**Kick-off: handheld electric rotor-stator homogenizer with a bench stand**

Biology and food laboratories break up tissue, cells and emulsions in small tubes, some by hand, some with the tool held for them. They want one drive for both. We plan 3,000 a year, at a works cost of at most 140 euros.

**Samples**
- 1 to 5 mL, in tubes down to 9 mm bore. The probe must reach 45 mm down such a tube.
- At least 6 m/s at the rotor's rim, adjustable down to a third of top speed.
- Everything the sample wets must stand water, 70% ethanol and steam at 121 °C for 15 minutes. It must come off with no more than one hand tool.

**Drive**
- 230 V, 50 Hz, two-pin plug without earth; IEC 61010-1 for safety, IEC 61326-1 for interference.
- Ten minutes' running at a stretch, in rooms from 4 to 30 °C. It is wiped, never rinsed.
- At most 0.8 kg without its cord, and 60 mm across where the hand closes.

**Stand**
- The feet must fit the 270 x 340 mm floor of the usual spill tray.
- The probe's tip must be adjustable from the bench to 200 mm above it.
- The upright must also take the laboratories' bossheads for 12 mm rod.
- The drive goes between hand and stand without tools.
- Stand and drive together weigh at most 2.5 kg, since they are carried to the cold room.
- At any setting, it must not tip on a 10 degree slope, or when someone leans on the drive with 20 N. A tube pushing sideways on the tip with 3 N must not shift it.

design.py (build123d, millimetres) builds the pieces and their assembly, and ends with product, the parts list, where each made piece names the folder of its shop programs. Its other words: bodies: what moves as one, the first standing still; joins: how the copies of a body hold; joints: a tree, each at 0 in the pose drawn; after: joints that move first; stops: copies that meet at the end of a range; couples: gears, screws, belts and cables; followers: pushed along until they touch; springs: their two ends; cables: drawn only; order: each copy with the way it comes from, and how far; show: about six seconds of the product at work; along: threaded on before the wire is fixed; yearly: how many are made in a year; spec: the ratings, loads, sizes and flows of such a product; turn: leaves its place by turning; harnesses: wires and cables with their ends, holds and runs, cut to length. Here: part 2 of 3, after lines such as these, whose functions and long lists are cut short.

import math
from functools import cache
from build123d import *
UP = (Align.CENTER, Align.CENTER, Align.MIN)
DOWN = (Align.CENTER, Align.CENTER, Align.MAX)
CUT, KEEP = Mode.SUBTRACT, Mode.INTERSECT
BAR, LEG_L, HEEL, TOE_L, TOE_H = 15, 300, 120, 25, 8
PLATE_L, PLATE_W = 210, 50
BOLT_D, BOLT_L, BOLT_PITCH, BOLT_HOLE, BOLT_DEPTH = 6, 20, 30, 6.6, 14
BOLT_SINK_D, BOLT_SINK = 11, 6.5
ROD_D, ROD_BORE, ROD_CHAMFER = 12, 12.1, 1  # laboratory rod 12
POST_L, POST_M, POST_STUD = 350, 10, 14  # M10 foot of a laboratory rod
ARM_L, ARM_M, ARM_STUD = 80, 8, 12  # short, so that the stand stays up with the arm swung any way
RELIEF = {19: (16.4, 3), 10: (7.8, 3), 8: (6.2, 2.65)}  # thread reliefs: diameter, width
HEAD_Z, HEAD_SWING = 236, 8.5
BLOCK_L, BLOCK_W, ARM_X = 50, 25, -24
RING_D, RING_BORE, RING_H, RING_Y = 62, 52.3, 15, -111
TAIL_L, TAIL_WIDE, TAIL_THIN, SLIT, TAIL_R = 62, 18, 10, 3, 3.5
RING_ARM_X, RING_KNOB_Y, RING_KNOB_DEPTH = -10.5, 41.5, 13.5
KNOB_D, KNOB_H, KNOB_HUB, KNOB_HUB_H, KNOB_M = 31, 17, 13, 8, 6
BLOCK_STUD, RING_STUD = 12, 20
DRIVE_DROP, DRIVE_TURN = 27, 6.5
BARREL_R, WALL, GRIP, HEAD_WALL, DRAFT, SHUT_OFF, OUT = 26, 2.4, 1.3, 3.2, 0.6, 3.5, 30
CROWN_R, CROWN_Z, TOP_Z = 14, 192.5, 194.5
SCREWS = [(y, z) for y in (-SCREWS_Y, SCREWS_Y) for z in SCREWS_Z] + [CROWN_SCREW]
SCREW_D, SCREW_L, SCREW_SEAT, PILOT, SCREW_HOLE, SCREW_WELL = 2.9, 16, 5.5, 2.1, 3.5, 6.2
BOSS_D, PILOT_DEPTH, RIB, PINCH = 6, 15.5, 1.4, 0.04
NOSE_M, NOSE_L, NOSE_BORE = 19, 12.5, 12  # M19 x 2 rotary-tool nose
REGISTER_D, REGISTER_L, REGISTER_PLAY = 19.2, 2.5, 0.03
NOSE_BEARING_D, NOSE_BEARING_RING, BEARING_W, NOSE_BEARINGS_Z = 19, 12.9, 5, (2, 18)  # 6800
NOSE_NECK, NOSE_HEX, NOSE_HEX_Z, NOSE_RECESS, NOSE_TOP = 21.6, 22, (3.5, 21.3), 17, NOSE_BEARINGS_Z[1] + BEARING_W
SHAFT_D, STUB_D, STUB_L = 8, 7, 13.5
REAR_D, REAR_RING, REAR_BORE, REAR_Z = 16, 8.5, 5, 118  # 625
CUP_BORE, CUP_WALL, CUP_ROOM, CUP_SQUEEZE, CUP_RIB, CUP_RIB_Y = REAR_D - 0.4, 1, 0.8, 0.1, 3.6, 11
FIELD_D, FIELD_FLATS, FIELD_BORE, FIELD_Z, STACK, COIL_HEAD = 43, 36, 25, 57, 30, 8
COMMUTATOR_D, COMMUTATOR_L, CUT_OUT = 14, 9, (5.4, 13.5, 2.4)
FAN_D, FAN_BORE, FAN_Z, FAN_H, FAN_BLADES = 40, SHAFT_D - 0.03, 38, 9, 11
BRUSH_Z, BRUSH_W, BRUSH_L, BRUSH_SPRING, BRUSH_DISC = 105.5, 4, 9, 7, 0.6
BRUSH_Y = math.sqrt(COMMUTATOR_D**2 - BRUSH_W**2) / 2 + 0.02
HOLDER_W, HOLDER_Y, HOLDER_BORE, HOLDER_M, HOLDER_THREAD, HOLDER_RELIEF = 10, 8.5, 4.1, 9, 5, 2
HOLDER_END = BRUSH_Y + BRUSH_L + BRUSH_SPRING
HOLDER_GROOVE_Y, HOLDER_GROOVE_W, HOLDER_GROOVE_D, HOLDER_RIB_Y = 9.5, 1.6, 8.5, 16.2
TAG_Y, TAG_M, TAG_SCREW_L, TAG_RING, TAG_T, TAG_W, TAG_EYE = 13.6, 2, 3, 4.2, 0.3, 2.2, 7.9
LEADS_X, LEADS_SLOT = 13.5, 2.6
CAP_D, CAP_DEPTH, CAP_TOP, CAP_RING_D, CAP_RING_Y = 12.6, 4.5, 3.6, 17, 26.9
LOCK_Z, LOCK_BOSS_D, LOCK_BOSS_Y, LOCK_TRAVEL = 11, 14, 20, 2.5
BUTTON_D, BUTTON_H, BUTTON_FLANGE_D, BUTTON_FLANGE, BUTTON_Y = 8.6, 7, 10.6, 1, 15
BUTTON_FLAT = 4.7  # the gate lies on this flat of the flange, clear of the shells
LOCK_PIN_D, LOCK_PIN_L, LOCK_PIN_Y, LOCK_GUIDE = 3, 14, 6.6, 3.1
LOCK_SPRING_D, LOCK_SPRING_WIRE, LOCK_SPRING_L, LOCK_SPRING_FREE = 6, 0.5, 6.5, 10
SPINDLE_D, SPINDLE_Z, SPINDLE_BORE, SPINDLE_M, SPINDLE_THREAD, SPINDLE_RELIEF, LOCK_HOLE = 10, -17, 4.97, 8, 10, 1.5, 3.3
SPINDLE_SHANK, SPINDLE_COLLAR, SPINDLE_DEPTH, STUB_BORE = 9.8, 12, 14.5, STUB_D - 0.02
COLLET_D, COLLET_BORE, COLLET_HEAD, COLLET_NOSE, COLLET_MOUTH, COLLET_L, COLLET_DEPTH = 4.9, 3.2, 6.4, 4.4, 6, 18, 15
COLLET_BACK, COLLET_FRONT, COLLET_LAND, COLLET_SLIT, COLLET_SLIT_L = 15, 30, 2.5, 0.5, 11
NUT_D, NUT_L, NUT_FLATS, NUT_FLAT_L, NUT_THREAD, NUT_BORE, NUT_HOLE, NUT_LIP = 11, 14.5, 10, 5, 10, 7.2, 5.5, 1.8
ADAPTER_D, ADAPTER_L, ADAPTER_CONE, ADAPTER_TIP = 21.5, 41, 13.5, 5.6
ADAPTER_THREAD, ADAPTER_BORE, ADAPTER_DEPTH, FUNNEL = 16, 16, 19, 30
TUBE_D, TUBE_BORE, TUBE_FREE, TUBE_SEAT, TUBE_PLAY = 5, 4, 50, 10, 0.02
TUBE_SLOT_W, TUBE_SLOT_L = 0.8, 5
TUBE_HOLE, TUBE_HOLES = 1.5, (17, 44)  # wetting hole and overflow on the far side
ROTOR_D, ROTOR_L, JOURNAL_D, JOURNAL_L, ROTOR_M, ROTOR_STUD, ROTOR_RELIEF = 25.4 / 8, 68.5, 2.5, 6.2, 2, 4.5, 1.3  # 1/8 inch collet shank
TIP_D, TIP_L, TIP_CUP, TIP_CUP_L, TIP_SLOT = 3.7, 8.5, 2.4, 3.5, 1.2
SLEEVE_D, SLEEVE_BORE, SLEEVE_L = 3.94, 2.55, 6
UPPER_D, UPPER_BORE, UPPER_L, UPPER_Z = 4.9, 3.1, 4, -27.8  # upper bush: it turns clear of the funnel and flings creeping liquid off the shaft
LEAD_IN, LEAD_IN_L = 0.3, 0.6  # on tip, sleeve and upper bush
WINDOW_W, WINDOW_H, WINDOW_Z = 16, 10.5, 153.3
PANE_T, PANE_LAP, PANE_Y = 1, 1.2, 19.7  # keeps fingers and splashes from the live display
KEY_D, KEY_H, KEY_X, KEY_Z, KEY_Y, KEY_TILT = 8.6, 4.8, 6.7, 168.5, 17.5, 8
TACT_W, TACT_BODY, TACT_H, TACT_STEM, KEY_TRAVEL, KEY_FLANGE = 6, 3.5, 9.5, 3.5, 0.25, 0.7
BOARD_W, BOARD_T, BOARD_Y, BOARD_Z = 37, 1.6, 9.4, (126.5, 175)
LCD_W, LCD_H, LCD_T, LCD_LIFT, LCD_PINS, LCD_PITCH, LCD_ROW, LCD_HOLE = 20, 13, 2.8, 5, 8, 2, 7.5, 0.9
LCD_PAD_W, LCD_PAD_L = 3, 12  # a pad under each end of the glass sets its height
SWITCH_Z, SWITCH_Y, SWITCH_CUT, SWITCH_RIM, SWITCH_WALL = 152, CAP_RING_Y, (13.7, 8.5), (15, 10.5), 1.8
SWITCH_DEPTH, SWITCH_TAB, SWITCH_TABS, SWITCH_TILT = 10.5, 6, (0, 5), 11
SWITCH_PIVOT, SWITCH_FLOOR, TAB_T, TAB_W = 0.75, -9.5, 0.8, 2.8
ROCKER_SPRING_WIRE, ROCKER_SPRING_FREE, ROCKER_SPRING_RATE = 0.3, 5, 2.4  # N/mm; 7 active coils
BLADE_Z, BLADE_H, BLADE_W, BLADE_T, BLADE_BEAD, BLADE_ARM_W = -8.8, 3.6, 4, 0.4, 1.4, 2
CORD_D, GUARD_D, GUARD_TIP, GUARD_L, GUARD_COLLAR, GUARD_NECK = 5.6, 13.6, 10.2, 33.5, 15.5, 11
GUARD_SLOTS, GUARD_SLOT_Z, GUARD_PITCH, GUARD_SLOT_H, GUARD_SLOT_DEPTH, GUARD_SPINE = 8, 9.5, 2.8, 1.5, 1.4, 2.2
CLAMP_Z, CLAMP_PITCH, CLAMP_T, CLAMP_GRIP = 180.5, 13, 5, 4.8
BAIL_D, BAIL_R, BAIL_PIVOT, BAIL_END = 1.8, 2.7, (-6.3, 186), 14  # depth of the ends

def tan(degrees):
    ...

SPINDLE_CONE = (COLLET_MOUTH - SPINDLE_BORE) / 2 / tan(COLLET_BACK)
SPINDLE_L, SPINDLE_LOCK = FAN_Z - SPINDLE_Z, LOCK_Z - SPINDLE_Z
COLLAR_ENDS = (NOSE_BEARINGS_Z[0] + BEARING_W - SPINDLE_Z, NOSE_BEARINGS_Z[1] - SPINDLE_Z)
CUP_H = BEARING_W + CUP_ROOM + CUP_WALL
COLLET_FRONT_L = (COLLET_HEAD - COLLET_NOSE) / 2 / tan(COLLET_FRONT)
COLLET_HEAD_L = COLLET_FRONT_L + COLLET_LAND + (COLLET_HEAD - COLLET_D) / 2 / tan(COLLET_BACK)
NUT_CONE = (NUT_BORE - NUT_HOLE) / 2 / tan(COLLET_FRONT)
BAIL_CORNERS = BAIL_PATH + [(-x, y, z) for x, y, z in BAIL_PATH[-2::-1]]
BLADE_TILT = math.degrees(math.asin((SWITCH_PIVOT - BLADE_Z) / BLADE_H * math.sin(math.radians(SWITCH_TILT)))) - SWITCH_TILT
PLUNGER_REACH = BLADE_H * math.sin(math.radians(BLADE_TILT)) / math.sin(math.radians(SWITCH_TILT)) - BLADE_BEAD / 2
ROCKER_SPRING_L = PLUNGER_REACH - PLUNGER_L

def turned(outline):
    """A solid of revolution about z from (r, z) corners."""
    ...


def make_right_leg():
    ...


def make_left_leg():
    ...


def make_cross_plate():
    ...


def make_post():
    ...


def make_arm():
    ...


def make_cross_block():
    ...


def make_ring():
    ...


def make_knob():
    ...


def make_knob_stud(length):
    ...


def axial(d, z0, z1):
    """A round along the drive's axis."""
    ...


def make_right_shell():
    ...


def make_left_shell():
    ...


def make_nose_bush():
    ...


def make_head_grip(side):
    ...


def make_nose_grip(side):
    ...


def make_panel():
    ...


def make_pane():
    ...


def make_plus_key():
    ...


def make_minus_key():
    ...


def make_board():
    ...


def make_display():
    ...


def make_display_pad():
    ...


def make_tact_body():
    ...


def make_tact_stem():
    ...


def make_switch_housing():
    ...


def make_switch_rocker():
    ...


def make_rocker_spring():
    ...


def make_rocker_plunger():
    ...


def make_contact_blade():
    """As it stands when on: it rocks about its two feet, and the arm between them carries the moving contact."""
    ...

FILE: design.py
def make_cord_guard():
    r = lambda z: GUARD_D / 2 - (GUARD_D - GUARD_TIP) / 2 * z / GUARD_L
    bore, collar, neck = CORD_D / 2 + 0.1, GUARD_COLLAR / 2, GUARD_NECK / 2 + 0.35  # the halves squeeze the neck
    with BuildPart() as slots:
        for k in range(GUARD_SLOTS):
            z = GUARD_SLOT_Z + k * GUARD_PITCH
            floor = max(r(z) - GUARD_SLOT_DEPTH, bore + 1.2)
            add(turned([(floor, z), (collar, z), (collar, z + GUARD_SLOT_H), (floor, z + GUARD_SLOT_H)]))
        with PolarLocations(0, 2, angular_range=180):
            Box(2 * GUARD_D, GUARD_SPINE, GUARD_L, align=UP, mode=CUT)
    with BuildPart() as guard:
        add(turned([(bore, -HEAD_WALL - 2.3), (collar - 0.5, -HEAD_WALL - 2.3), (collar - 0.5, -HEAD_WALL - 0.2), (neck, -HEAD_WALL - 0.2), (neck, 0),
                    (collar, 0), (collar, 2), (r(2.5), 2.5), (r(GUARD_L), GUARD_L - 0.5), (r(GUARD_L) - 0.5, GUARD_L), (bore, GUARD_L)]))
        add(slots.part, mode=CUT)
    return guard.part


def make_cord_clamp():
    with BuildPart() as clamp:
        with BuildSketch():
            SlotCenterToCenter(CLAMP_PITCH, BOSS_D + 0.4)
        extrude(amount=CLAMP_T, taper=1)
        with GridLocations(CLAMP_PITCH, 0, 2, 1):
            Hole(SCREW_HOLE / 2)
        Cylinder(CLAMP_GRIP / 2, 2 * BOSS_D, rotation=(90, 0, 0), mode=CUT)
    return clamp.part


def make_bail():
    with BuildPart() as bail:
        with BuildLine() as wire:
            FilletPolyline(*BAIL_CORNERS, radius=BAIL_R)
        with BuildSketch(Plane(origin=BAIL_CORNERS[0], z_dir=(1, 0, 0))):
            Circle(BAIL_D / 2)
        sweep(path=wire.wire())
    return bail.part


def make_tapping_screw():
    return turned([(0, -SCREW_L), (0.3, -SCREW_L), (SCREW_D / 2, 2.3 - SCREW_L), (SCREW_D / 2, 0), (2.75, 0), (2.75, 1.4), (1.8, 2.4), (0.9, 2.4), (0, 0.9)])


def make_bolt():
    with BuildPart() as bolt:
        add(turned([(0, -BOLT_L), (2.4, -BOLT_L), (3, 0.6 - BOLT_L), (3, 0), (5, 0), (5, 5.4), (4.5, 6), (0, 6)]))
        with BuildSketch(Plane.XY.offset(BOLT_D)):
            RegularPolygon(2.5, 6, major_radius=False)
        extrude(amount=-3.3, mode=CUT)
    return bolt.part


# ---- Motor

def make_tube(outer, bore, length):
    return turned([(bore / 2, 0), (outer / 2, 0), (outer / 2, length), (bore / 2, length)])


@cache
def make_field_coils():
    """Both coils, one round each pole, and the thermal cut-out that is laced to one and wired in series with it."""
    with BuildPart() as coils:
        with BuildSketch(Plane.XY.offset(-COIL_HEAD)):
            Circle(FIELD_D / 2 - 3)
            Circle(FIELD_BORE / 2 + 1.5, mode=CUT)
            Rectangle(14, FIELD_D, mode=CUT)
            Rectangle(FIELD_D, 29, mode=KEEP)
        extrude(amount=STACK + 2 * COIL_HEAD)
        Box(FIELD_D, 16, STACK, align=UP, mode=CUT)  # the poles go through
        with Locations((FIELD_D / 2 - 5, 0, STACK + COIL_HEAD)):
            Box(*CUT_OUT, align=UP)
    return coils.part


def make_field_core():
    with BuildPart() as core:
        with BuildSketch():
            Circle(FIELD_D / 2)
            Rectangle(FIELD_D, FIELD_FLATS, mode=KEEP)
            Circle(FIELD_BORE / 2, mode=CUT)
            Rectangle(14, 29, mode=CUT)  # air ways between the poles
        extrude(amount=STACK)
        add(make_field_coils(), mode=CUT)
    return core.part


def make_armature():
    """Spindle, fan and rear bearing are each pressed home against a shoulder."""
    stub, shaft, stack, bars, rear = STUB_D / 2, SHAFT_D / 2, FIELD_BORE / 2 - 0.4, COMMUTATOR_D / 2, REAR_BORE / 2
    low, high, c0, c1 = FIELD_Z, FIELD_Z + STACK, BRUSH_Z - COMMUTATOR_L / 2, BRUSH_Z + COMMUTATOR_L / 2
    foot, top = FAN_Z - STUB_L, REAR_Z + BEARING_W
    return turned([(0, foot), (stub - 0.3, foot), (stub, foot + 0.5), (stub, FAN_Z), (shaft, FAN_Z), (shaft, FAN_Z + FAN_H), (shaft + 1.5, FAN_Z + FAN_H),
                   (stack - 1.5, low - COIL_HEAD + 2), (stack - 1.5, low), (stack, low), (stack, high), (stack - 1.5, high),
                   (stack - 1.5, high + COIL_HEAD - 2), (bars, c0 - 3), (bars, c1), (shaft, c1), (shaft, REAR_Z), (rear, REAR_Z), (rear, top), (0, top)])


def make_bearing_cup():
    """It insulates and damps the rear bearing, and lets it follow the shaft."""
    r, outer = CUP_BORE / 2, REAR_D / 2 + CUP_WALL
    return turned([(r, 0), (outer, 0), (outer, CUP_H), (0, CUP_H), (0, CUP_H - CUP_WALL), (r - 0.8, CUP_H - CUP_WALL), (r - 0.8, BEARING_W), (r, BEARING_W)])


def make_fan():
    with BuildPart() as fan:
        Cylinder(FAN_D / 2, 1.5, align=UP)
        with BuildSketch(Plane.XY.offset(1.5)):
            Circle(SHAFT_D / 2 + 2)
            with PolarLocations(FAN_D / 2 - 4.6, FAN_BLADES):
                Rectangle(8.6, 1.3)
        extrude(amount=FAN_H - 1.5, taper=1)
        Hole(FAN_BORE / 2)
    return fan.part


def make_brush_holder():
    length, groove = HOLDER_END - HOLDER_Y, HOLDER_GROOVE_Y - HOLDER_Y
    with BuildPart() as holder:
        Box(HOLDER_W, HOLDER_W, length - HOLDER_THREAD, align=UP)
        with Locations((0, 0, groove)):
            add(make_tube(2 * HOLDER_W, HOLDER_GROOVE_D, HOLDER_GROOVE_W), mode=CUT)
        with Locations((0, 0, length)):
            Cylinder(HOLDER_M / 2 - 0.5, HOLDER_THREAD, align=DOWN)
            Cylinder(HOLDER_M / 2, HOLDER_THREAD - HOLDER_RELIEF, align=DOWN)
        Box(HOLDER_BORE, HOLDER_BORE, length, align=UP, mode=CUT)
        with Locations(Pos(0, 0, TAG_Y - HOLDER_Y) * Rot(0, -90, 0)):
            Cylinder(TAG_M / 2, HOLDER_W, align=UP, mode=CUT)
    return holder.part


def make_solder_tag():
    with BuildPart() as tag:
        with BuildSketch():
            Circle(TAG_RING / 2)
            with Locations((TAG_EYE / 2, 0)):
                SlotCenterToCenter(TAG_EYE, TAG_W)
            Circle(TAG_M / 2 + 0.1, mode=CUT)
            with Locations((TAG_EYE, 0)):
                Circle(0.5, mode=CUT)
        extrude(amount=TAG_T)
    return tag.part


def make_tag_screw():
    r = TAG_M / 2
    return turned([(0, -TAG_SCREW_L), (r - 0.25, -TAG_SCREW_L), (r, 0.25 - TAG_SCREW_L), (r, 0), (2, 0), (2, 0.7), (1.2, 1.6), (0.7, 1.6), (0, 0.6)])


def make_brush_carbon():
    with BuildPart() as carbon:
        with Locations((0, 0, BRUSH_Y)):
            Box(BRUSH_W, BRUSH_W, BRUSH_L, align=UP)
        Cylinder(COMMUTATOR_D / 2 + 0.02, BRUSH_W, rotation=(90, 0, 0), mode=CUT)
    return carbon.part


def make_brush_disc():
    with BuildPart() as disc:
        Cylinder(BRUSH_W / 2 + 1.25, BRUSH_DISC, align=UP)
    return disc.part


def make_brush_cap():
    with BuildPart() as cap:
        with Locations((0, 0, -CAP_DEPTH)):
            Cone(CAP_D / 2, CAP_D / 2 - 0.1, CAP_DEPTH + CAP_TOP, align=UP)
        fillet(cap.edges().sort_by(Axis.Z)[-1], 0.6)
        Cylinder(HOLDER_M / 2, CAP_DEPTH, align=DOWN, mode=CUT)
        with BuildSketch(Plane.XY.offset(CAP_TOP)):  # socket for a 2.5 mm key
            RegularPolygon(1.3, 6, major_radius=False)
        extrude(amount=-1.6, mode=CUT)
    return cap.part


def make_lock_button():
    wall = NOSE_HEX / 2 - BUTTON_Y
    skirt, seat, deep = wall + LOCK_TRAVEL, wall + LOCK_SPRING_L, LOCK_PIN_Y + LOCK_PIN_L - BUTTON_Y  # the skirt meets the nose bush at the end of the stroke
    r, pocket, pin = BUTTON_D / 2, LOCK_SPRING_D / 2 + 0.15, LOCK_PIN_D / 2 - 0.03
    with BuildPart() as button:
        add(turned([(pocket + 0.05, skirt), (r - 0.05, skirt), (r, 0), (BUTTON_FLANGE_D / 2, 0), (BUTTON_FLANGE_D / 2, BUTTON_FLANGE), (r, BUTTON_FLANGE),
                    (r - 0.1, BUTTON_H - 1), (0, BUTTON_H), (0, deep), (pin, deep), (pin, seat), (pocket, seat)]))
        fillet(button.edges().filter_by(GeomType.CIRCLE).sort_by(Axis.Z)[-1], 2)
        split(bisect_by=Plane.YZ.offset(BUTTON_FLAT), keep=Keep.BOTTOM)
    return button.part


def make_lock_pin():
    """Hardened, and knurled where it is pressed into the button."""
    r = LOCK_PIN_D / 2
    return turned([(0, 0), (r - 0.3, 0), (r, 0.3), (r, LOCK_PIN_L - 0.3), (r - 0.3, LOCK_PIN_L), (0, LOCK_PIN_L)])


def make_lock_spring():
    return make_tube(LOCK_SPRING_D, LOCK_SPRING_D - 2 * LOCK_SPRING_WIRE, LOCK_SPRING_L)


# ---- Spindle and probe: z = 0 is each piece's lower end

def make_spindle():
    m, shank, bore, stub = SPINDLE_M / 2, SPINDLE_SHANK / 2, SPINDLE_BORE / 2, STUB_BORE / 2
    (low, high), relief = COLLAR_ENDS, SPINDLE_THREAD - SPINDLE_RELIEF
    with BuildPart() as spindle:
        add(turned([(COLLET_MOUTH / 2, 0), (m - 0.4, 0), (m, 0.4), (m, relief), (m - 0.5, relief), (m - 0.5, SPINDLE_THREAD), (shank, SPINDLE_THREAD),
                    (shank, SPINDLE_L), (stub, SPINDLE_L), (stub, SPINDLE_L - SPINDLE_DEPTH), (0, SPINDLE_L - SPINDLE_DEPTH),
                    (0, SPINDLE_DEPTH), (bore, SPINDLE_DEPTH), (bore, SPINDLE_CONE)]))
        add([axial(SPINDLE_D, low - BEARING_W, high + BEARING_W), axial(SPINDLE_COLLAR, low, high)])  # a journal on each side of the collar
        with Locations(Pos(0, 0, SPINDLE_LOCK) * Rot(90, 0, 0)):
            Hole(LOCK_HOLE / 2)
    return spindle.part


def make_collet():
    with BuildPart() as collet:
        add(turned([(COLLET_BORE / 2, 0), (COLLET_NOSE / 2, 0), (COLLET_HEAD / 2, COLLET_FRONT_L), (COLLET_HEAD / 2, COLLET_FRONT_L + COLLET_LAND),
                    (COLLET_D / 2, COLLET_HEAD_L), (COLLET_D / 2, COLLET_L), (0, COLLET_L), (0, COLLET_DEPTH), (COLLET_BORE / 2, COLLET_DEPTH)]))
        with PolarLocations(0, 2, angular_range=180):
            Box(2 * COLLET_HEAD, COLLET_SLIT, COLLET_SLIT_L, align=UP, mode=CUT)
    return collet.part


def make_collet_nut():
    r, m = NUT_D / 2, SPINDLE_M / 2
    with BuildPart() as nut:
        add(turned([(NUT_HOLE / 2, 0), (r - 1.5, 0), (r, 1.5), (r, NUT_L), (m, NUT_L), (m, NUT_L - NUT_THREAD), (NUT_BORE / 2, NUT_L - NUT_THREAD),
                    (NUT_BORE / 2, NUT_LIP + NUT_CONE), (NUT_HOLE / 2, NUT_LIP)]))
        with GridLocations(NUT_FLATS + 2, 0, 2, 1):  # spanner flats
            Box(2, NUT_D, NUT_FLAT_L, align=UP, mode=CUT)
    return nut.part


def make_adapter():
    """A funnel leads the rotor into a bore that is flush with the tube's; the tube sits two diameters deep, against a shoulder."""
    r, register, m, room, bore, seat = (d / 2 for d in (ADAPTER_D, REGISTER_D, NOSE_M, ADAPTER_BORE, TUBE_BORE, TUBE_D + TUBE_PLAY))
    depths = [(r, 0), (register, 0), (register, REGISTER_L + 1), (m, REGISTER_L + 1), (m, ADAPTER_THREAD), (room, ADAPTER_THREAD), (room, ADAPTER_DEPTH),
              (bore, ADAPTER_DEPTH + (room - bore) / tan(FUNNEL))]
    return turned([(bore, TUBE_SEAT), (seat, TUBE_SEAT), (seat, 0), (ADAPTER_TIP / 2, 0), (r, ADAPTER_CONE), *((x, ADAPTER_L - deep) for x, deep in depths)])


def led_in(outer, bore, length):
    """A sleeve with a lead-in at its lower end."""
    r = outer / 2
    return turned([(bore / 2, 0), (r - LEAD_IN, 0), (r, LEAD_IN_L), (r, length), (bore / 2, length)])


def make_stator_tube():
    with BuildPart() as tube:
        add(make_tube(TUBE_D, TUBE_BORE, TUBE_FREE + TUBE_SEAT))
        with PolarLocations(0, 2, angular_range=180):
            Box(2 * TUBE_D, TUBE_SLOT_W, TUBE_SLOT_L, align=UP, mode=CUT)
        with Locations([Pos(0, 0, z) * Rot(0, -90, 0) for z in TUBE_HOLES]):
            Cylinder(TUBE_HOLE / 2, TUBE_D, align=UP, mode=CUT)
    return tube.part


def make_rotor_shaft():
    r, j, m, top = ROTOR_D / 2, JOURNAL_D / 2, ROTOR_M / 2, ROTOR_STUD + JOURNAL_L + ROTOR_L
    return turned([(0, 0), (m - 0.25, 0), (m, 0.25), (m, ROTOR_STUD - ROTOR_RELIEF), (m - 0.25, ROTOR_STUD - ROTOR_RELIEF), (m - 0.25, ROTOR_STUD), (j, ROTOR_STUD),
                   (j, ROTOR_STUD + JOURNAL_L), (r, ROTOR_STUD + JOURNAL_L), (r, top - 0.5), (r - 0.3, top), (0, top)])


def make_rotor_tip():
    with BuildPart() as tip:
        add(led_in(TIP_D, ROTOR_M, TIP_L))
        Cylinder(TIP_CUP / 2, TIP_CUP_L, align=UP, mode=CUT)
        Box(2 * TIP_D, TIP_SLOT, TIP_CUP_L, align=UP, mode=CUT)
    return tip.part


def make_sleeve():
    return led_in(SLEEVE_D, SLEEVE_BORE, SLEEVE_L)


def make_upper_bush():
    return led_in(UPPER_D, UPPER_BORE, UPPER_L)


# ---- Places

HEAD = Rot(0, 0, HEAD_SWING) * Pos(0, 0, HEAD_Z)
RING = HEAD * Pos(ARM_X - RING_ARM_X, RING_Y, 0)
DRIVE = RING * Pos(0, 0, -DRIVE_DROP) * Rot(0, 0, DRIVE_TURN)
FRONT, BACK, LEFT = DRIVE * Rot(90, 0, 0), DRIVE * Rot(-90, 0, 0), DRIVE * Rot(0, -90, 0)
BOARD = FRONT * Pos(0, 0, BOARD_Y)
SWITCH = DRIVE * Location(Plane(origin=(0, SWITCH_Y, SWITCH_Z), x_dir=(0, 0, -1), z_dir=(0, 1, 0)))
TOGGLE = SWITCH * Pos(0, 0, SWITCH_PIVOT) * Rot(0, SWITCH_TILT, 0)  # off; a push on the upper end throws the blade toward the outer tab
BLADE = SWITCH * Pos(0, 0, BLADE_Z) * Rot(0, -2 * BLADE_TILT, 0)
BRUSHES = [DRIVE * Rot(0, 0, turn) * Rot(90, 0, 0) * Pos(0, BRUSH_Z, 0) for turn in (0, 180)]
TAGS = [place * Location(Plane(origin=(-HOLDER_W / 2, 0, TAG_Y), x_dir=(0, -1, 0), z_dir=(-1, 0, 0))) for place in BRUSHES]
KNOBS = [HEAD * Rot(0, 90, 0) * Pos(0, 0, ROD_D / 2 + BLOCK_STUD),
         HEAD * Pos(ARM_X, 0, 0) * Rot(0, -90, 0) * Pos(0, 0, ROD_D / 2 + BLOCK_STUD),
         RING * Pos(TAIL_THIN, RING_KNOB_Y, 0) * Rot(0, 90, 0)]
COLLET_Z = SPINDLE_Z - COLLET_HEAD_L + (COLLET_MOUTH - COLLET_D) / 2 / tan(COLLET_BACK)
NUT_Z = COLLET_Z + (NUT_HOLE - COLLET_NOSE) / 2 / tan(COLLET_FRONT) - NUT_LIP
JOURNAL_Z = COLLET_Z + COLLET_DEPTH - ROTOR_L - JOURNAL_L

if __name__ == "__main__":
    knob, block_stud, bolt = make_knob(), make_knob_stud(BLOCK_STUD), make_bolt()
    outer_ring, inner_ring = make_tube(NOSE_BEARING_D, NOSE_BEARING_RING + 0.1, BEARING_W), make_tube(NOSE_BEARING_RING, SPINDLE_D, BEARING_W)
    tag, tag_screw = make_solder_tag(), make_tag_screw()
    holder, carbon, disc, cap = make_brush_holder(), make_brush_carbon(), make_brush_disc(), make_brush_cap()
    brush_spring = make_tube(BRUSH_W - 0.6, BRUSH_W - 1.4, BRUSH_SPRING)
    tact_body, tact_stem = make_tact_body(), make_tact_stem()
    tapping_screw = make_tapping_screw()
    assembly = Compound(children=[
        make_cross_plate(),  # Cross plate-1
        Pos((PLATE_L + BAR) / 2, 0, 0) * make_right_leg(),  # Right leg-1
        Pos(-(PLATE_L + BAR) / 2, 0, 0) * make_left_leg(),  # Left leg-1
        *[Pos(s * (PLATE_L / 2 + BAR - BOLT_SINK), y * BOLT_PITCH / 2, BAR / 2) * Rot(0, s * 90, 0) * bolt for s in (1, -1) for y in (-1, 1)],  # Leg screw
        Pos(0, 0, BAR) * make_post(),  # Post-1
        HEAD * make_cross_block(),  # Cross block-1
        RING * Pos(RING_ARM_X, TAIL_L, 0) * Rot(-90, 0, 0) * make_arm(),  # Arm-1
        RING * make_ring(),  # Ring-1
        *[place * knob for place in KNOBS[:2]],  # Block knob
        *[place * block_stud for place in KNOBS[:2]],  # Block knob stud
        KNOBS[2] * knob,  # Ring knob-1
        KNOBS[2] * make_knob_stud(RING_STUD),  # Ring knob stud-1
        DRIVE * make_right_shell(),  # Right shell-1
        DRIVE * make_left_shell(),  # Left shell-1
        DRIVE * make_head_grip(1),  # Right head grip-1
        DRIVE * make_head_grip(-1),  # Left head grip-1
        DRIVE * make_nose_grip(1),  # Right nose grip-1
        DRIVE * make_nose_grip(-1),  # Left nose grip-1
        DRIVE * make_nose_bush(),  # Nose bush-1
        *[LEFT * Pos(z, y, SCREW_SEAT) * tapping_screw for y, z in SCREWS],  # Shell screw
        DRIVE * Pos(0, 0, FIELD_Z) * make_field_core(),  # Motor field-1
        DRIVE * Pos(0, 0, FIELD_Z) * make_field_coils(),  # Motor coils-1
        DRIVE * make_armature(),  # Motor armature-1
        DRIVE * Pos(0, 0, FAN_Z) * make_fan(),  # Fan-1
        *[DRIVE * Pos(0, 0, z) * outer_ring for z in NOSE_BEARINGS_Z],  # Nose bearing outer ring
        *[DRIVE * Pos(0, 0, z) * inner_ring for z in NOSE_BEARINGS_Z],  # Nose bearing inner ring
        DRIVE * Pos(0, 0, REAR_Z) * make_tube(REAR_D, REAR_RING + 0.1, BEARING_W),  # Bearing outer ring-1
        DRIVE * Pos(0, 0, REAR_Z) * make_tube(REAR_RING, REAR_BORE, BEARING_W),  # Bearing inner ring-1
        DRIVE * Pos(0, 0, REAR_Z) * make_bearing_cup(),  # Bearing cup-1
        *[place * Pos(0, 0, HOLDER_Y) * holder for place in BRUSHES],  # Brush holder
        *[place * tag for place in TAGS],  # Solder tag
        *[place * Pos(0, 0, TAG_T) * tag_screw for place in TAGS],  # Tag screw
        *[place * carbon for place in BRUSHES],  # Carbon brush
        *[place * Pos(0, 0, BRUSH_Y + BRUSH_L) * brush_spring for place in BRUSHES],  # Brush spring
        *[place * Pos(0, 0, HOLDER_END) * disc for place in BRUSHES],  # Brush terminal
        *[place * Pos(0, 0, HOLDER_END + BRUSH_DISC) * cap for place in BRUSHES],  # Brush cap
        FRONT * Pos(0, LOCK_Z, BUTTON_Y) * make_lock_button(),  # Lock button-1
        FRONT * Pos(0, LOCK_Z, LOCK_PIN_Y) * make_lock_pin(),  # Lock pin-1
        FRONT * Pos(0, LOCK_Z, NOSE_HEX / 2) * make_lock_spring(),  # Lock spring-1
        DRIVE * Pos(0, 0, SPINDLE_Z) * make_spindle(),  # Spindle-1
        DRIVE * Pos(0, 0, COLLET_Z) * make_collet(),  # Collet-1
        DRIVE * Pos(0, 0, NUT_Z) * make_collet_nut(),  # Collet nut-1
        DRIVE * Pos(0, 0, JOURNAL_Z - ROTOR_STUD) * make_rotor_shaft(),  # Rotor shaft-1
        DRIVE * Pos(0, 0, JOURNAL_Z) * make_sleeve(),  # Bearing sleeve-1
        DRIVE * Pos(0, 0, UPPER_Z) * make_upper_bush(),  # Upper bush-1
        DRIVE * Pos(0, 0, JOURNAL_Z - TIP_L) * make_rotor_tip(),  # Rotor tip-1
        DRIVE * Pos(0, 0, -ADAPTER_L) * make_adapter(),  # Adapter-1
        DRIVE * Pos(0, 0, -ADAPTER_L - TUBE_FREE) * make_stator_tube(),  # Stator tube-1
        BOARD * make_board(),  # Speed board-1
        BOARD * Pos(0, 0, BOARD_T) * make_display(),  # Display-1
        *[BOARD * Pos(s * (LCD_W - LCD_PAD_W) / 2, WINDOW_Z, BOARD_T) * make_display_pad() for s in (-1, 1)],  # Display pad
        *[BOARD * Pos(x, KEY_Z, BOARD_T) * tact_body for x in (-KEY_X, KEY_X)],  # Key switch
        *[BOARD * Pos(x, KEY_Z, BOARD_T) * tact_stem for x in (-KEY_X, KEY_X)],  # Key switch stem
        FRONT * Pos(-KEY_X, KEY_Z, KEY_Y) * make_plus_key(),  # Plus key-1
        FRONT * Pos(KEY_X, KEY_Z, KEY_Y) * make_minus_key(),  # Minus key-1
        DRIVE * make_panel(),  # Panel-1
        FRONT * Pos(0, WINDOW_Z, PANE_Y) * make_pane(),  # Pane-1
        SWITCH * make_switch_housing(),  # Power switch-1
        TOGGLE * make_switch_rocker(),  # Power rocker-1

        TOGGLE * Pos(0, 0, -ROCKER_SPRING_L) * make_rocker_spring(),  # Rocker spring-1
        TOGGLE * Pos(0, 0, -PLUNGER_REACH) * make_rocker_plunger(),  # Rocker plunger-1
        BLADE * make_contact_blade(),  # Contact blade-1
        DRIVE * Pos(0, 0, TOP_Z + 0.15) * make_cord_guard(),  # Cord guard-1
        LEFT * Pos(CLAMP_Z, 0, 0) * Rot(0, 0, 90) * make_cord_clamp(),  # Cord clamp-1
        *[LEFT * Pos(CLAMP_Z, s * CLAMP_PITCH / 2, CLAMP_T) * tapping_screw for s in (-1, 1)],  # Clamp screw
        DRIVE * make_bail(),  # Bail-1
    ])


def at(place, x=0, y=0, z=0):
    return [round(v, 3) for v in (place * Pos(x, y, z)).position]


def way(place, x, y, z):
    return [round(v, 5) for v in (place * Pos(x, y, z)).position - place.position]


def made(folder, material, finish, **more):
    return {"folder": folder, "material": material, "finish": finish, **more}


def bought(name, material, finish, grams, **more):
    return {"bought": name, "material": material, "finish": finish, "grams": grams, **more}


def thread(male, d, pitch, z0, z1):
    return [{"male": male, "d": d, "pitch": pitch, "from": [0, 0, z0], "to": [0, 0, z1]}]


def copies(name, count=2):
    return [f"{name}-{k + 1}" for k in range(count)]


def joint(name, kind, on, place, **more):
    """A joint about or along the z axis of its place, named as the body that it moves."""
    return {"name": name, "type": kind, "on": on, "moves": name, "at": at(place), "axis": way(place, 0, 0, 1), **more}


def put(names, place=Pos(), travel=0, sign=1):
    """An assembly step: the copies come along the z axis of the place."""
    step = {"put": [names] if isinstance(names, str) else names}
    return {**step, "from": way(place, 0, 0, sign), "travel": travel} if travel else step


def wire_end(on, by, point, out):
    """A wire's end on a piece of the drive; point and out are in the drive's frame."""
    return {"on": on, "by": by, "at": at(DRIVE, *point), "out": way(DRIVE, *out)}


def led(*points):
    return [at(DRIVE, *point) for point in points]


def act(name, joint, grip, where, hold, by, curve):
    return {"act": name, "joint": joint, "from": curve[0][0], "to": curve[-1][0], "grip": grip, "at": where, "hold": hold, "by": by, "curve": curve, "source": "worked"}


ALUMINIUM, NYLON, BLUE, BLACK = "aluminium 6061-T6", "PA6-GF30 V0", "#12a5dc plastic", "black plastic"
WETTED = "stainless steel 316L"
MOTOR = ("universal motor set 230 V 160 W 35000 rpm, clockwise from the commutator end, field 43 x 30 with thermal cut-out 130 C, "
         "double insulated, shaft 8 with a knurled fan seat")
NOSE_BEARING = "BEARING 6800 2Z C3"  # both rings are pressed, which would take up normal clearance
BRUSH, TACT = "motor carbon brush 4 x 4 x 9, with spring and cap", "SMD tact key 6 x 6, stem 9.5 high, 3.2 N"
ROCKER = ("rectangular rocker switch 15 x 10.5, cut-out 13.5 x 8.5, 1-pole, 3 A 250 V, 3 N, "
          f"with its spring of free length {ROCKER_SPRING_FREE}, {ROCKER_SPRING_RATE} N/mm")
NOSE_THREAD, CAP_THREAD = thread(True, NOSE_M, 2, -REGISTER_L - RELIEF[NOSE_M][1], -NOSE_L), thread(False, HOLDER_M, 0.75, 0, -CAP_DEPTH)
ARM = HEAD * Pos(ARM_X, 0, 0) * Rot(90, 0, 0)
LOCK = FRONT * Pos(0, LOCK_Z, NOSE_HEX / 2 + LOCK_SPRING_L) * Rot(180, 0, 0)
KEYS = [FRONT * Pos(x, KEY_Z, KEY_Y + KEY_H) * Rot(180, 0, 0) for x in (-KEY_X, KEY_X)]
DOWNWARD = DRIVE * Rot(180, 0, 0)
COIL_TOP, TAB_Y, STRIP_Z = FIELD_Z + STACK + COIL_HEAD, SWITCH_Y - SWITCH_DEPTH - SWITCH_TAB, CLAMP_Z - 10
AMPS, STATOR_OFF, BAIL_SWING, ALL_ROUND = 0.7, 360 * (NOSE_L - REGISTER_L) / 2, 185, [-180, 180]
STATOR_AWAY = 360 * (ADAPTER_L + TUBE_FREE + 1) / 2  # past its thread it is drawn straight off the rotor, which counts as turns

product = {
    "name": "Handheld rotor-stator homogenizer on a stand",
    "yearly": 3000,
    "pieces": {
        "Cross plate": made("cross_plate", ALUMINIUM, "aluminium"),
        "Right leg": made("right_leg", ALUMINIUM, "aluminium"),
        "Left leg": made("left_leg", ALUMINIUM, "aluminium"),
        "Leg screw": {"bought": f"ISO4762 M{BOLT_D}x{BOLT_L}", "finish": "stainless steel"},
        "Post": made("post", "stainless steel 304", "stainless steel", threads=thread(True, POST_M, 1.5, -RELIEF[POST_M][1], -POST_STUD)),
        "Arm": made("arm", "stainless steel 304", "stainless steel", threads=thread(True, ARM_M, 1.25, -RELIEF[ARM_M][1], -ARM_STUD)),
        "Cross block": made("cross_block", ALUMINIUM, "aluminium"),
        "Ring": made("ring", ALUMINIUM, "aluminium"),
        "Block knob": bought(f"star knob {KNOB_D}, M6x{BLOCK_STUD} stud", "pa6, glass-filled", BLACK, 8),
        "Block knob stud": bought(f"star knob {KNOB_D}, M6x{BLOCK_STUD} stud", "zinc steel", "zinc steel", 4.4, threads=thread(True, KNOB_M, 1, 0, -BLOCK_STUD)),
        "Ring knob": bought(f"star knob {KNOB_D}, M6x{RING_STUD} stud", "pa6, glass-filled", BLACK, 8),
        "Ring knob stud": bought(f"star knob {KNOB_D}, M6x{RING_STUD} stud", "zinc steel", "zinc steel", 6.2, threads=thread(True, KNOB_M, 1, 0, -RING_STUD)),
        "Right shell": made("right_shell", NYLON, BLUE),
        "Left shell": made("left_shell", NYLON, BLUE),
        "Nose bush": made("nose_bush", "brass C360", "brass", threads=NOSE_THREAD),
        "Right head grip": made("right_head_grip", "TPE", "black rubber"),
        "Left head grip": made("left_head_grip", "TPE", "black rubber"),
        "Right nose grip": made("right_nose_grip", "TPE", "black rubber"),
        "Left nose grip": made("left_nose_grip", "TPE", "black rubber"),
        "Shell screw": {"bought": f"TAPPING {SCREW_D}x{SCREW_L}"},
        "Motor field": bought(MOTOR, "silicon steel", "grey steel", 150),
        "Motor coils": bought(MOTOR, "copper", "copper", 45),
        "Motor armature": bought(MOTOR, "steel", "steel", 145),
        "Fan": made("fan", "PA6-GF30", BLACK),
        "Nose bearing outer ring": {"bought": NOSE_BEARING, "material": "steel", "finish": "steel"},
        "Nose bearing inner ring": {"bought": NOSE_BEARING, "material": "steel", "finish": "steel"},
        "Bearing cup": made("bearing_cup", "rubber NBR", "black rubber"),
        "Bearing outer ring": {"bought": "BEARING 625"},
        "Bearing inner ring": {"bought": "BEARING 625"},
        "Brush holder": made("brush_holder", "brass C360", "brass", threads=thread(True, HOLDER_M, 0.75, HOLDER_END - HOLDER_Y, HOLDER_END - HOLDER_Y - HOLDER_THREAD)),
        "Solder tag": bought("solder tag M2, straight", "brass, tinned", "tinned", 0.06),
        "Tag screw": {"bought": f"ISO7045 M{TAG_M}x{TAG_SCREW_L}"},
        "Carbon brush": bought(BRUSH, "carbon graphite", "black", 0.25),
        "Brush spring": bought(BRUSH, "spring steel", "steel", 0.1, flexible=True),
        "Brush terminal": bought(BRUSH, "brass", "brass", 0.15),
        "Brush cap": made("brush_cap", NYLON, BLACK, threads=CAP_THREAD),
        "Lock button": made("lock_button", "PA6", BLACK),
        "Lock pin": made("lock_pin", "stainless steel 420", "stainless steel"),
        "Lock spring": made("lock_spring", "spring steel", "steel"),
        "Spindle": made("spindle", "stainless steel 303", "stainless steel", threads=thread(True, SPINDLE_M, 0.75, 0, SPINDLE_THREAD - SPINDLE_RELIEF)),
        "Collet": made("collet", "brass C360", "brass"),
        "Collet nut": made("collet_nut", "stainless steel 303", "stainless steel", threads=thread(False, SPINDLE_M, 0.75, NUT_L, NUT_L - NUT_THREAD)),
        "Rotor shaft": made("rotor_shaft", WETTED, "stainless steel", threads=thread(True, ROTOR_M, 0.4, 0, ROTOR_STUD - ROTOR_RELIEF)),
        "Bearing sleeve": made("bearing_sleeve", "PTFE", "white plastic"),
        "Upper bush": made("upper_bush", "PTFE", "white plastic"),
        "Rotor tip": made("rotor_tip", WETTED, "stainless steel", threads=thread(False, ROTOR_M, 0.4, TIP_L, TIP_CUP_L)),
        "Adapter": made("adapter", WETTED, "stainless steel", threads=thread(False, NOSE_M, 2, ADAPTER_L - REGISTER_L - 1, ADAPTER_L - NOSE_L - 1)),
        "Stator tube": made("stator_tube", WETTED, "stainless steel"),
        "Speed board": made("speed_board", "FR4", "green"),
        "Display": bought("segment LCD glass 2 digits, 8 pins at 2, 20 x 13", "glass", "#d5dad3 paint", 1.8),
        "Display pad": made("display_pad", "rubber CR", "black rubber"),
        "Key switch": bought(TACT, "pa6", BLACK, 0.25),
        "Key switch stem": bought(TACT, "pom", BLACK, 0.1),
        "Plus key": made("plus_key", "ABS V0", BLACK),
        "Minus key": made("minus_key", "ABS V0", BLACK),
        "Panel": made("panel", "ABS V0", BLACK),
        "Pane": made("pane", "PC", "clear"),
        "Power switch": bought(ROCKER, "pa66", BLACK, 1.4),
        "Power rocker": bought(ROCKER, "pa66", BLACK, 0.35),
        "Rocker spring": bought(ROCKER, "spring steel", "steel", 0.03),
        "Rocker plunger": bought(ROCKER, "pa66", "white plastic", 0.01),
        "Contact blade": bought(ROCKER, "brass, silver-plated", "silver", 0.11),
        "Cord guard": made("cord_guard", "rubber CR", "black rubber"),
        "Cord clamp": made("cord_clamp", NYLON, BLACK),
        "Clamp screw": {"bought": f"TAPPING {SCREW_D}x{SCREW_L}"},
        "Bail": made("bail", "stainless spring steel 301", "stainless steel", flexible=True),  # its ends are sprung into the sockets
    },
    "bodies": {
        "stand": ["Cross plate-1", "Right leg-1", "Left leg-1", "Post-1", *copies("Leg screw", 4)],
        "lift": ["Cross block-1"],
        "height knob": ["Block knob-1", "Block knob stud-1"],
        "reach knob": ["Block knob-2", "Block knob stud-2"],
        "arm": ["Arm-1", "Ring-1"],
        "ring knob": ["Ring knob-1", "Ring knob stud-1"],
        # each carbon slides in its holder as it wears, pressed by its spring with about 1 N
        "drive": ["Right shell-1", "Left shell-1", "Right head grip-1", "Left head grip-1", "Right nose grip-1", "Left nose grip-1", "Nose bush-1",
                  *copies("Shell screw", len(SCREWS)), "Motor field-1", "Motor coils-1", *copies("Nose bearing outer ring"), "Bearing outer ring-1", "Bearing cup-1",
                  *copies("Brush holder"), *copies("Solder tag"), *copies("Tag screw"),
                  *copies("Carbon brush"), *copies("Brush spring"), *copies("Brush terminal"), *copies("Brush cap"), "Lock spring-1",
                  "Speed board-1", "Display-1", *copies("Display pad"), *copies("Key switch"), "Panel-1", "Pane-1", "Power switch-1", "Cord guard-1", "Cord clamp-1", *copies("Clamp screw")],
        "spin": ["Motor armature-1", "Fan-1", *copies("Nose bearing inner ring"), "Bearing inner ring-1", "Spindle-1", "Collet-1"],  # the collet drops out once the nut is off
        "nut": ["Collet nut-1"],
        "rotor": ["Rotor shaft-1", "Upper bush-1", "Bearing sleeve-1", "Rotor tip-1"],  # the sleeve floats between journal and tube
        "stator": ["Adapter-1", "Stator tube-1"],
        "lock": ["Lock button-1", "Lock pin-1"],
        "plus": ["Plus key-1", "Key switch stem-1"],
        "minus": ["Minus key-1", "Key switch stem-2"],
        "rocker": ["Power rocker-1", "Rocker spring-1"],
        "plunger": ["Rocker plunger-1"],
        "blade": ["Contact blade-1"],
        "bail": ["Bail-1"],
    },
    "joins": [
        *[[f"{side} {part} grip-1", f"{side} shell-1", "overmould"] for side in ("Right", "Left") for part in ("head", "nose")],
        *[[piece, "Right shell-1", "clamp"] for piece in ("Nose bush-1", "Bearing cup-1", *copies("Brush holder"), "Cord guard-1")],  # between both halves
        # the journals are k5 and the fan's seat is knurled to 8.15; they are drawn plain
        *[[piece, "Motor armature-1", "press"] for piece in ("Fan-1", "Spindle-1", "Bearing inner ring-1")],
        *[[ring, "Spindle-1", "press"] for ring in copies("Nose bearing inner ring")],
        *[[ring, "Nose bush-1", "press"] for ring in copies("Nose bearing outer ring")],
        ["Bearing outer ring-1", "Bearing cup-1", "press"], ["Upper bush-1", "Rotor shaft-1", "press"],
        *[[piece, "Speed board-1", "solder"] for piece in ("Display-1", *copies("Key switch"))],
        ["Plus key-1", "Key switch stem-1", "press"], ["Minus key-1", "Key switch stem-2", "press"],  # push fits; the flanges keep the keys behind the panel
        ["Stator tube-1", "Adapter-1", "weld"],  # a light laser seam seals the seat's mouth, on a mandrel through both bores; the seat carries the tube
        *[[pad, piece, "glue"] for pad in copies("Display pad") for piece in ("Speed board-1", "Display-1")],  # self-adhesive on both faces
        ["Lock pin-1", "Lock button-1", "press"], ["Pane-1", "Panel-1", "glue"],
    ],
    "joints": [
        joint("lift", "turn-slide", "stand", HEAD, range={"slide": [-118, 145], "turn": ALL_ROUND}, comes_out=True, after={"height knob": 360}, holds_by=["Block knob stud-1", "Post-1"]),
        joint("height knob", "screw", "lift", KNOBS[0], range=[0, 8 * 360], pitch=1, comes_out=True),
        joint("reach knob", "screw", "lift", KNOBS[1], range=[0, 8 * 360], pitch=1, comes_out=True),
        # only a full turn of the arm needs the head raised, for the cord to clear the bench; any lesser move needs just its knob
        joint("arm", "turn-slide", "lift", ARM, range={"slide": [-36.5, 45], "turn": ALL_ROUND}, comes_out=True, after={"reach knob": 360, "height knob": 360, "lift.slide": 60}, holds_by=["Block knob stud-2", "Arm-1"]),
        joint("ring knob", "screw", "arm", KNOBS[2], range=[0, 10 * 360], pitch=1, comes_out=True),
        joint("drive", "turn-slide", "arm", DRIVE * Pos(0, 0, DRIVE_DROP), range={"slide": [0, 32], "turn": ALL_ROUND}, comes_out=True, after={"ring knob": 360}, holds_by=["Ring-1", "Right shell-1"]),
        joint("spin", "hinge", "drive", DRIVE * Pos(0, 0, NOSE_BEARINGS_Z[0])),
        joint("stator", "screw", "drive", DOWNWARD, range=[0, STATOR_AWAY], pitch=2, comes_out=True),
        joint("nut", "screw", "spin", DOWNWARD * Pos(0, 0, -SPINDLE_Z), range=[0, 12 * 360], pitch=0.75, comes_out=True, after={"stator": STATOR_AWAY, "lock": LOCK_TRAVEL}),
        joint("rotor", "slide", "spin", DOWNWARD * Pos(0, 0, -COLLET_Z), range=[0, COLLET_DEPTH + 2], comes_out=True, after={"stator": STATOR_AWAY, "nut": 360}, holds_by=["Collet-1", "Rotor shaft-1"]),
        joint("lock", "slide", "drive", LOCK, range=[0, LOCK_TRAVEL]),
        joint("plus", "slide", "drive", KEYS[0], range=[0, KEY_TRAVEL]),
        joint("minus", "slide", "drive", KEYS[1], range=[0, KEY_TRAVEL]),
        joint("rocker", "hinge", "drive", TOGGLE * Rot(90, 0, 0), range=[0, 2 * SWITCH_TILT]),
        joint("plunger", "slide", "rocker", TOGGLE * Pos(0, 0, -ROCKER_SPRING_L), range=[0, 0.4]),
        joint("blade", "hinge", "drive", BLADE * Rot(-90, 0, 0), range=[0, 2 * BLADE_TILT]),
        joint("bail", "hinge", "drive", DRIVE * Pos(0, *BAIL_PIVOT) * Rot(0, -90, 0), range=[0, BAIL_SWING], holds_by="hand"),  # near upright it bends the cord aside
    ],
    "stops": [{"joint": "bail", "at": BAIL_SWING, "between": ["Bail-1", "Right head grip-1"]},
              {"joint": "drive.slide", "at": 0, "between": ["Right shell-1", "Ring-1"]},
              {"joint": "stator", "at": 0, "between": ["Adapter-1", "Nose bush-1"]},
              {"joint": "lock", "at": 0, "between": ["Lock button-1", "Right shell-1"]},
              {"joint": "lock", "at": LOCK_TRAVEL, "between": ["Lock button-1", "Nose bush-1"]},
              *[{"joint": "rocker", "at": end, "between": ["Contact blade-1", "Power switch-1"]} for end in (0, 2 * SWITCH_TILT)]],
    "couples": [{"follows": "blade", "drive": "rocker", "ratio": BLADE_TILT / SWITCH_TILT, "between": ["Contact blade-1", "Power rocker-1"]}],
    "followers": [{"joint": "plunger", "between": ["Rocker plunger-1", "Contact blade-1"], "toward": -1}],
    "springs": [{"copy": "Lock spring-1", "from": ["drive", at(FRONT, 0, LOCK_Z, NOSE_HEX / 2)], "to": ["lock", at(LOCK)]},
                {"copy": "Rocker spring-1", "from": ["rocker", at(TOGGLE)], "to": ["plunger", at(TOGGLE, 0, 0, -ROCKER_SPRING_L)]}],
    "harnesses": [
        {"name": "Mains cord", "after": "Cord guard-1",
         "ends": {"mains": {"by": "open", "body": "drive", "at": at(DRIVE, 59, 41, 290), "out": way(DRIVE, -0.77, -0.53, -0.35)},
                  "strip": {"by": "strip", "body": "drive", "at": at(DRIVE, 0, 0, STRIP_Z), "along": way(DRIVE, 0, 0, 1)},
                  "switch": wire_end("Power switch-1", "solder", (0, TAB_Y, SWITCH_Z - SWITCH_TABS[0]), (0, -1, 0)),
                  "neutral": {"board": "Speed board-1", "ref": "J2"}},
         "holds": {"guard": {"by": "Cord guard-1", "at": at(DRIVE, 0, 0, TOP_Z + GUARD_L - 2), "along": way(DRIVE, 0, 0, 1)},
                   "clamp": {"by": "Cord clamp-1", "at": at(DRIVE, 0, 0, CLAMP_Z), "along": way(DRIVE, 0, 0, 1), "after": "Cord clamp-1"}},
         "runs": [["mains", 106, *led((31, 21.5, 276), (13.5, 9.4, 261), (3.6, 2.5, 246)), "guard", TOP_Z + GUARD_L - 2 - CLAMP_Z, "clamp", CLAMP_Z - STRIP_Z, "strip"],
                  ["strip", 25, *led((0, 1, 158)), "switch"], ["strip", 42, *led((3, 1, 158), (4.5, 1, 144)), "neutral"]],
         "cables": [{"kind": "2x0.75 cable", "d": CORD_D, "from": "mains", "to": "strip", "cores": [["L", "1", "1", "brown", AMPS], ["N", "2", "2", "blue", AMPS]]}],
         "wires": [["L", "strip.1", "switch.1", "0.75 mm2 brown", AMPS], ["N", "strip.2", "neutral.1", "0.75 mm2 blue", AMPS]]},
        {"name": "Switch lead", "after": "Power switch-1",
         "ends": {"switch": wire_end("Power switch-1", "solder", (0, TAB_Y, SWITCH_Z - SWITCH_TABS[1]), (0, -1, 0)), "board": {"board": "Speed board-1", "ref": "J1"}},
         "runs": [["switch", 28, *led((-3, 4, 145), (-10, -1, 139)), "board"]],
         "wires": [["LS", "switch.1", "board.1", "0.5 mm2 brown", AMPS]]},
        {"name": "Field leads", "after": "@controls",  # one from each coil; they are laced together round the coils' heads
         "ends": {"coils": wire_end("Motor coils-1", "lead", (12.6, 12.6, COIL_TOP), (0, 0, 1)),
                  "line": {"board": "Speed board-1", "ref": "J3"}, "relay": {"board": "Speed board-1", "ref": "J4"}},
         "holds": {"slot": {"by": "Right shell-1", "at": at(DRIVE, LEADS_X, TAG_Y, REAR_Z + BEARING_W / 2), "along": way(DRIVE, 0, 0, 1), "after": "@works"},
                   "fork": {"body": "drive", "at": at(DRIVE, 10.5, 6, 130), "along": way(DRIVE, -0.3, -0.8, 0.5)}},
         "runs": [["coils", 27, "slot", 14, "fork", 26, "line"], ["fork", 16, "relay"]],
         "wires": [["LF", "coils.1", "line.1", "AWG24 red", AMPS], ["M", "coils.2", "relay.1", "AWG24 red", AMPS]]},
        *[{"name": f"Brush lead {k}", "after": f"@brush holder {k}",
           "ends": {"coil": wire_end("Motor coils-1", "lead", (s * 10, s * 14.5, COIL_TOP - 5), (0, s, 0)),
                    "tag": wire_end(f"Solder tag-{k}", "solder", (s * (HOLDER_W / 2 + TAG_T), s * TAG_Y, BRUSH_Z - TAG_EYE), (s * 0.4, s * 0.9, -0.2))},
           "runs": [["coil", 14, "tag"]], "wires": [[f"B{k}", "coil.1", "tag.1", "AWG24 white", AMPS]]} for k, s in ((1, -1), (2, 1))],
    ],
    "order": [
        {"group": "spindle", "steps": [  # a tube through the bush backs the first inner ring; a flat punch drives both rings of the second bearing
            put("Nose bush-1"), put(["Nose bearing outer ring-1", "Nose bearing inner ring-1"], DRIVE, 30), put("Spindle-1", DRIVE, 45),
            put(["Nose bearing outer ring-2", "Nose bearing inner ring-2"], DRIVE, 25)]},
        {"group": "motor", "steps": [  # the armature is balanced with its fan on
            put(["Motor field-1", "Motor coils-1", "Motor armature-1"]), put("Fan-1", DOWNWARD, 30),
            put(["Bearing outer ring-1", "Bearing inner ring-1"], DRIVE, 10), put("@spindle", DOWNWARD, 20), put("Bearing cup-1", DRIVE, 10)]},
        {"group": "panel", "steps": [put("Panel-1"), put("Pane-1", FRONT, 15, -1)]},
        {"group": "controls", "steps": [
            put("Speed board-1"), put(copies("Display pad"), FRONT, 10), put("Display-1", FRONT, 10),
            put(["Key switch-1", "Key switch stem-1"], FRONT, 10), put(["Key switch-2", "Key switch stem-2"], FRONT, 10),
            put(["Plus key-1", "Minus key-1"], FRONT, 10), put("@panel", FRONT, 20)]},
        {"group": "lock", "steps": [put("Lock button-1"), put("Lock pin-1", LOCK, 12), put("Lock spring-1", LOCK, 15)]},
        *[{"group": f"brush holder {k}", "steps": [put(f"Brush holder-{k}"), put(f"Solder tag-{k}", place, 5), put(f"Tag screw-{k}", place, 5)]}
          for k, place in enumerate(TAGS, 1)],
        {"group": "works", "steps": [  # every lead is soldered on the bench; then the whole is lowered into the shell
            put("@motor"), put("@lock", FRONT, 15), put("@brush holder 1", LEFT, 30), put("@brush holder 2", LEFT, 30), put("@controls", LEFT, 40),
            put(["Power switch-1", "Power rocker-1", "Rocker spring-1", "Rocker plunger-1", "Contact blade-1"], LEFT, 20), put("Cord guard-1", LEFT, 20)]},
        {"group": "left half", "steps": [put("Left shell-1"), put(["Left head grip-1", "Left nose grip-1"], LEFT, 40)]},
        {"group": "rotor", "steps": [put("Rotor shaft-1"), put("Upper bush-1", DRIVE, 30), put("Bearing sleeve-1", DOWNWARD, 15), put("Rotor tip-1", DOWNWARD, 8)]},
        {"group": "stator", "steps": [put("Adapter-1"), put("Stator tube-1", DOWNWARD, 15)]},
        {"group": "drive", "steps": [
            put("Right shell-1"), put(["Right head grip-1", "Right nose grip-1"], LEFT, 40, -1),
            put("@works", LEFT, 50), put("Cord clamp-1", LEFT, 20), put(copies("Clamp screw"), LEFT, 20),
            put("@left half", LEFT, 40), put(copies("Shell screw", len(SCREWS)), LEFT, 40),
            *[step for k, place in enumerate(BRUSHES, 1) for step in (
                put([f"Carbon brush-{k}", f"Brush spring-{k}", f"Brush terminal-{k}"], place, 25), put(f"Brush cap-{k}", place, 10))],
            put("Bail-1", FRONT, 30),
            put("Collet-1", DOWNWARD, 20), put("Collet nut-1", DOWNWARD, 15), put("@rotor", DOWNWARD, 20), put("@stator", DOWNWARD, 95)]},
        {"group": "holder", "steps": [put("Ring-1"), put("Arm-1", ARM, 15, -1), put(["Ring knob-1", "Ring knob stud-1"], KNOBS[2], 25)]},
        put("Cross plate-1"), put("Right leg-1", Rot(0, 90, 0), 20), put(["Leg screw-1", "Leg screw-2"], Rot(0, 90, 0), 30),
        put("Left leg-1", Rot(0, -90, 0), 20), put(["Leg screw-3", "Leg screw-4"], Rot(0, -90, 0), 30),
        put("Post-1", Pos(), 20), put("Cross block-1", HEAD, 150), put(["Block knob-1", "Block knob stud-1"], KNOBS[0], 15),
        put("@holder", ARM, 150), put(["Block knob-2", "Block knob stud-2"], KNOBS[1], 15), put("@drive", DRIVE, 140),
    ],
    "show": [
        {"move": {"height knob": 360}, "seconds": 0.5}, {"move": {"lift.slide": -90}, "seconds": 1.2}, {"move": {"height knob": 0}, "seconds": 0.5},
        {"move": {"rocker": 2 * SWITCH_TILT, "plus": KEY_TRAVEL}, "seconds": 0.3}, {"move": {"spin": 3600, "plus": 0}, "seconds": 2, "steady": True},
        {"move": {"rocker": 0, "height knob": 360}, "seconds": 0.5}, {"move": {"lift.slide": 0}, "seconds": 1.2}, {"move": {"height knob": 0}, "seconds": 0.4},
    ],
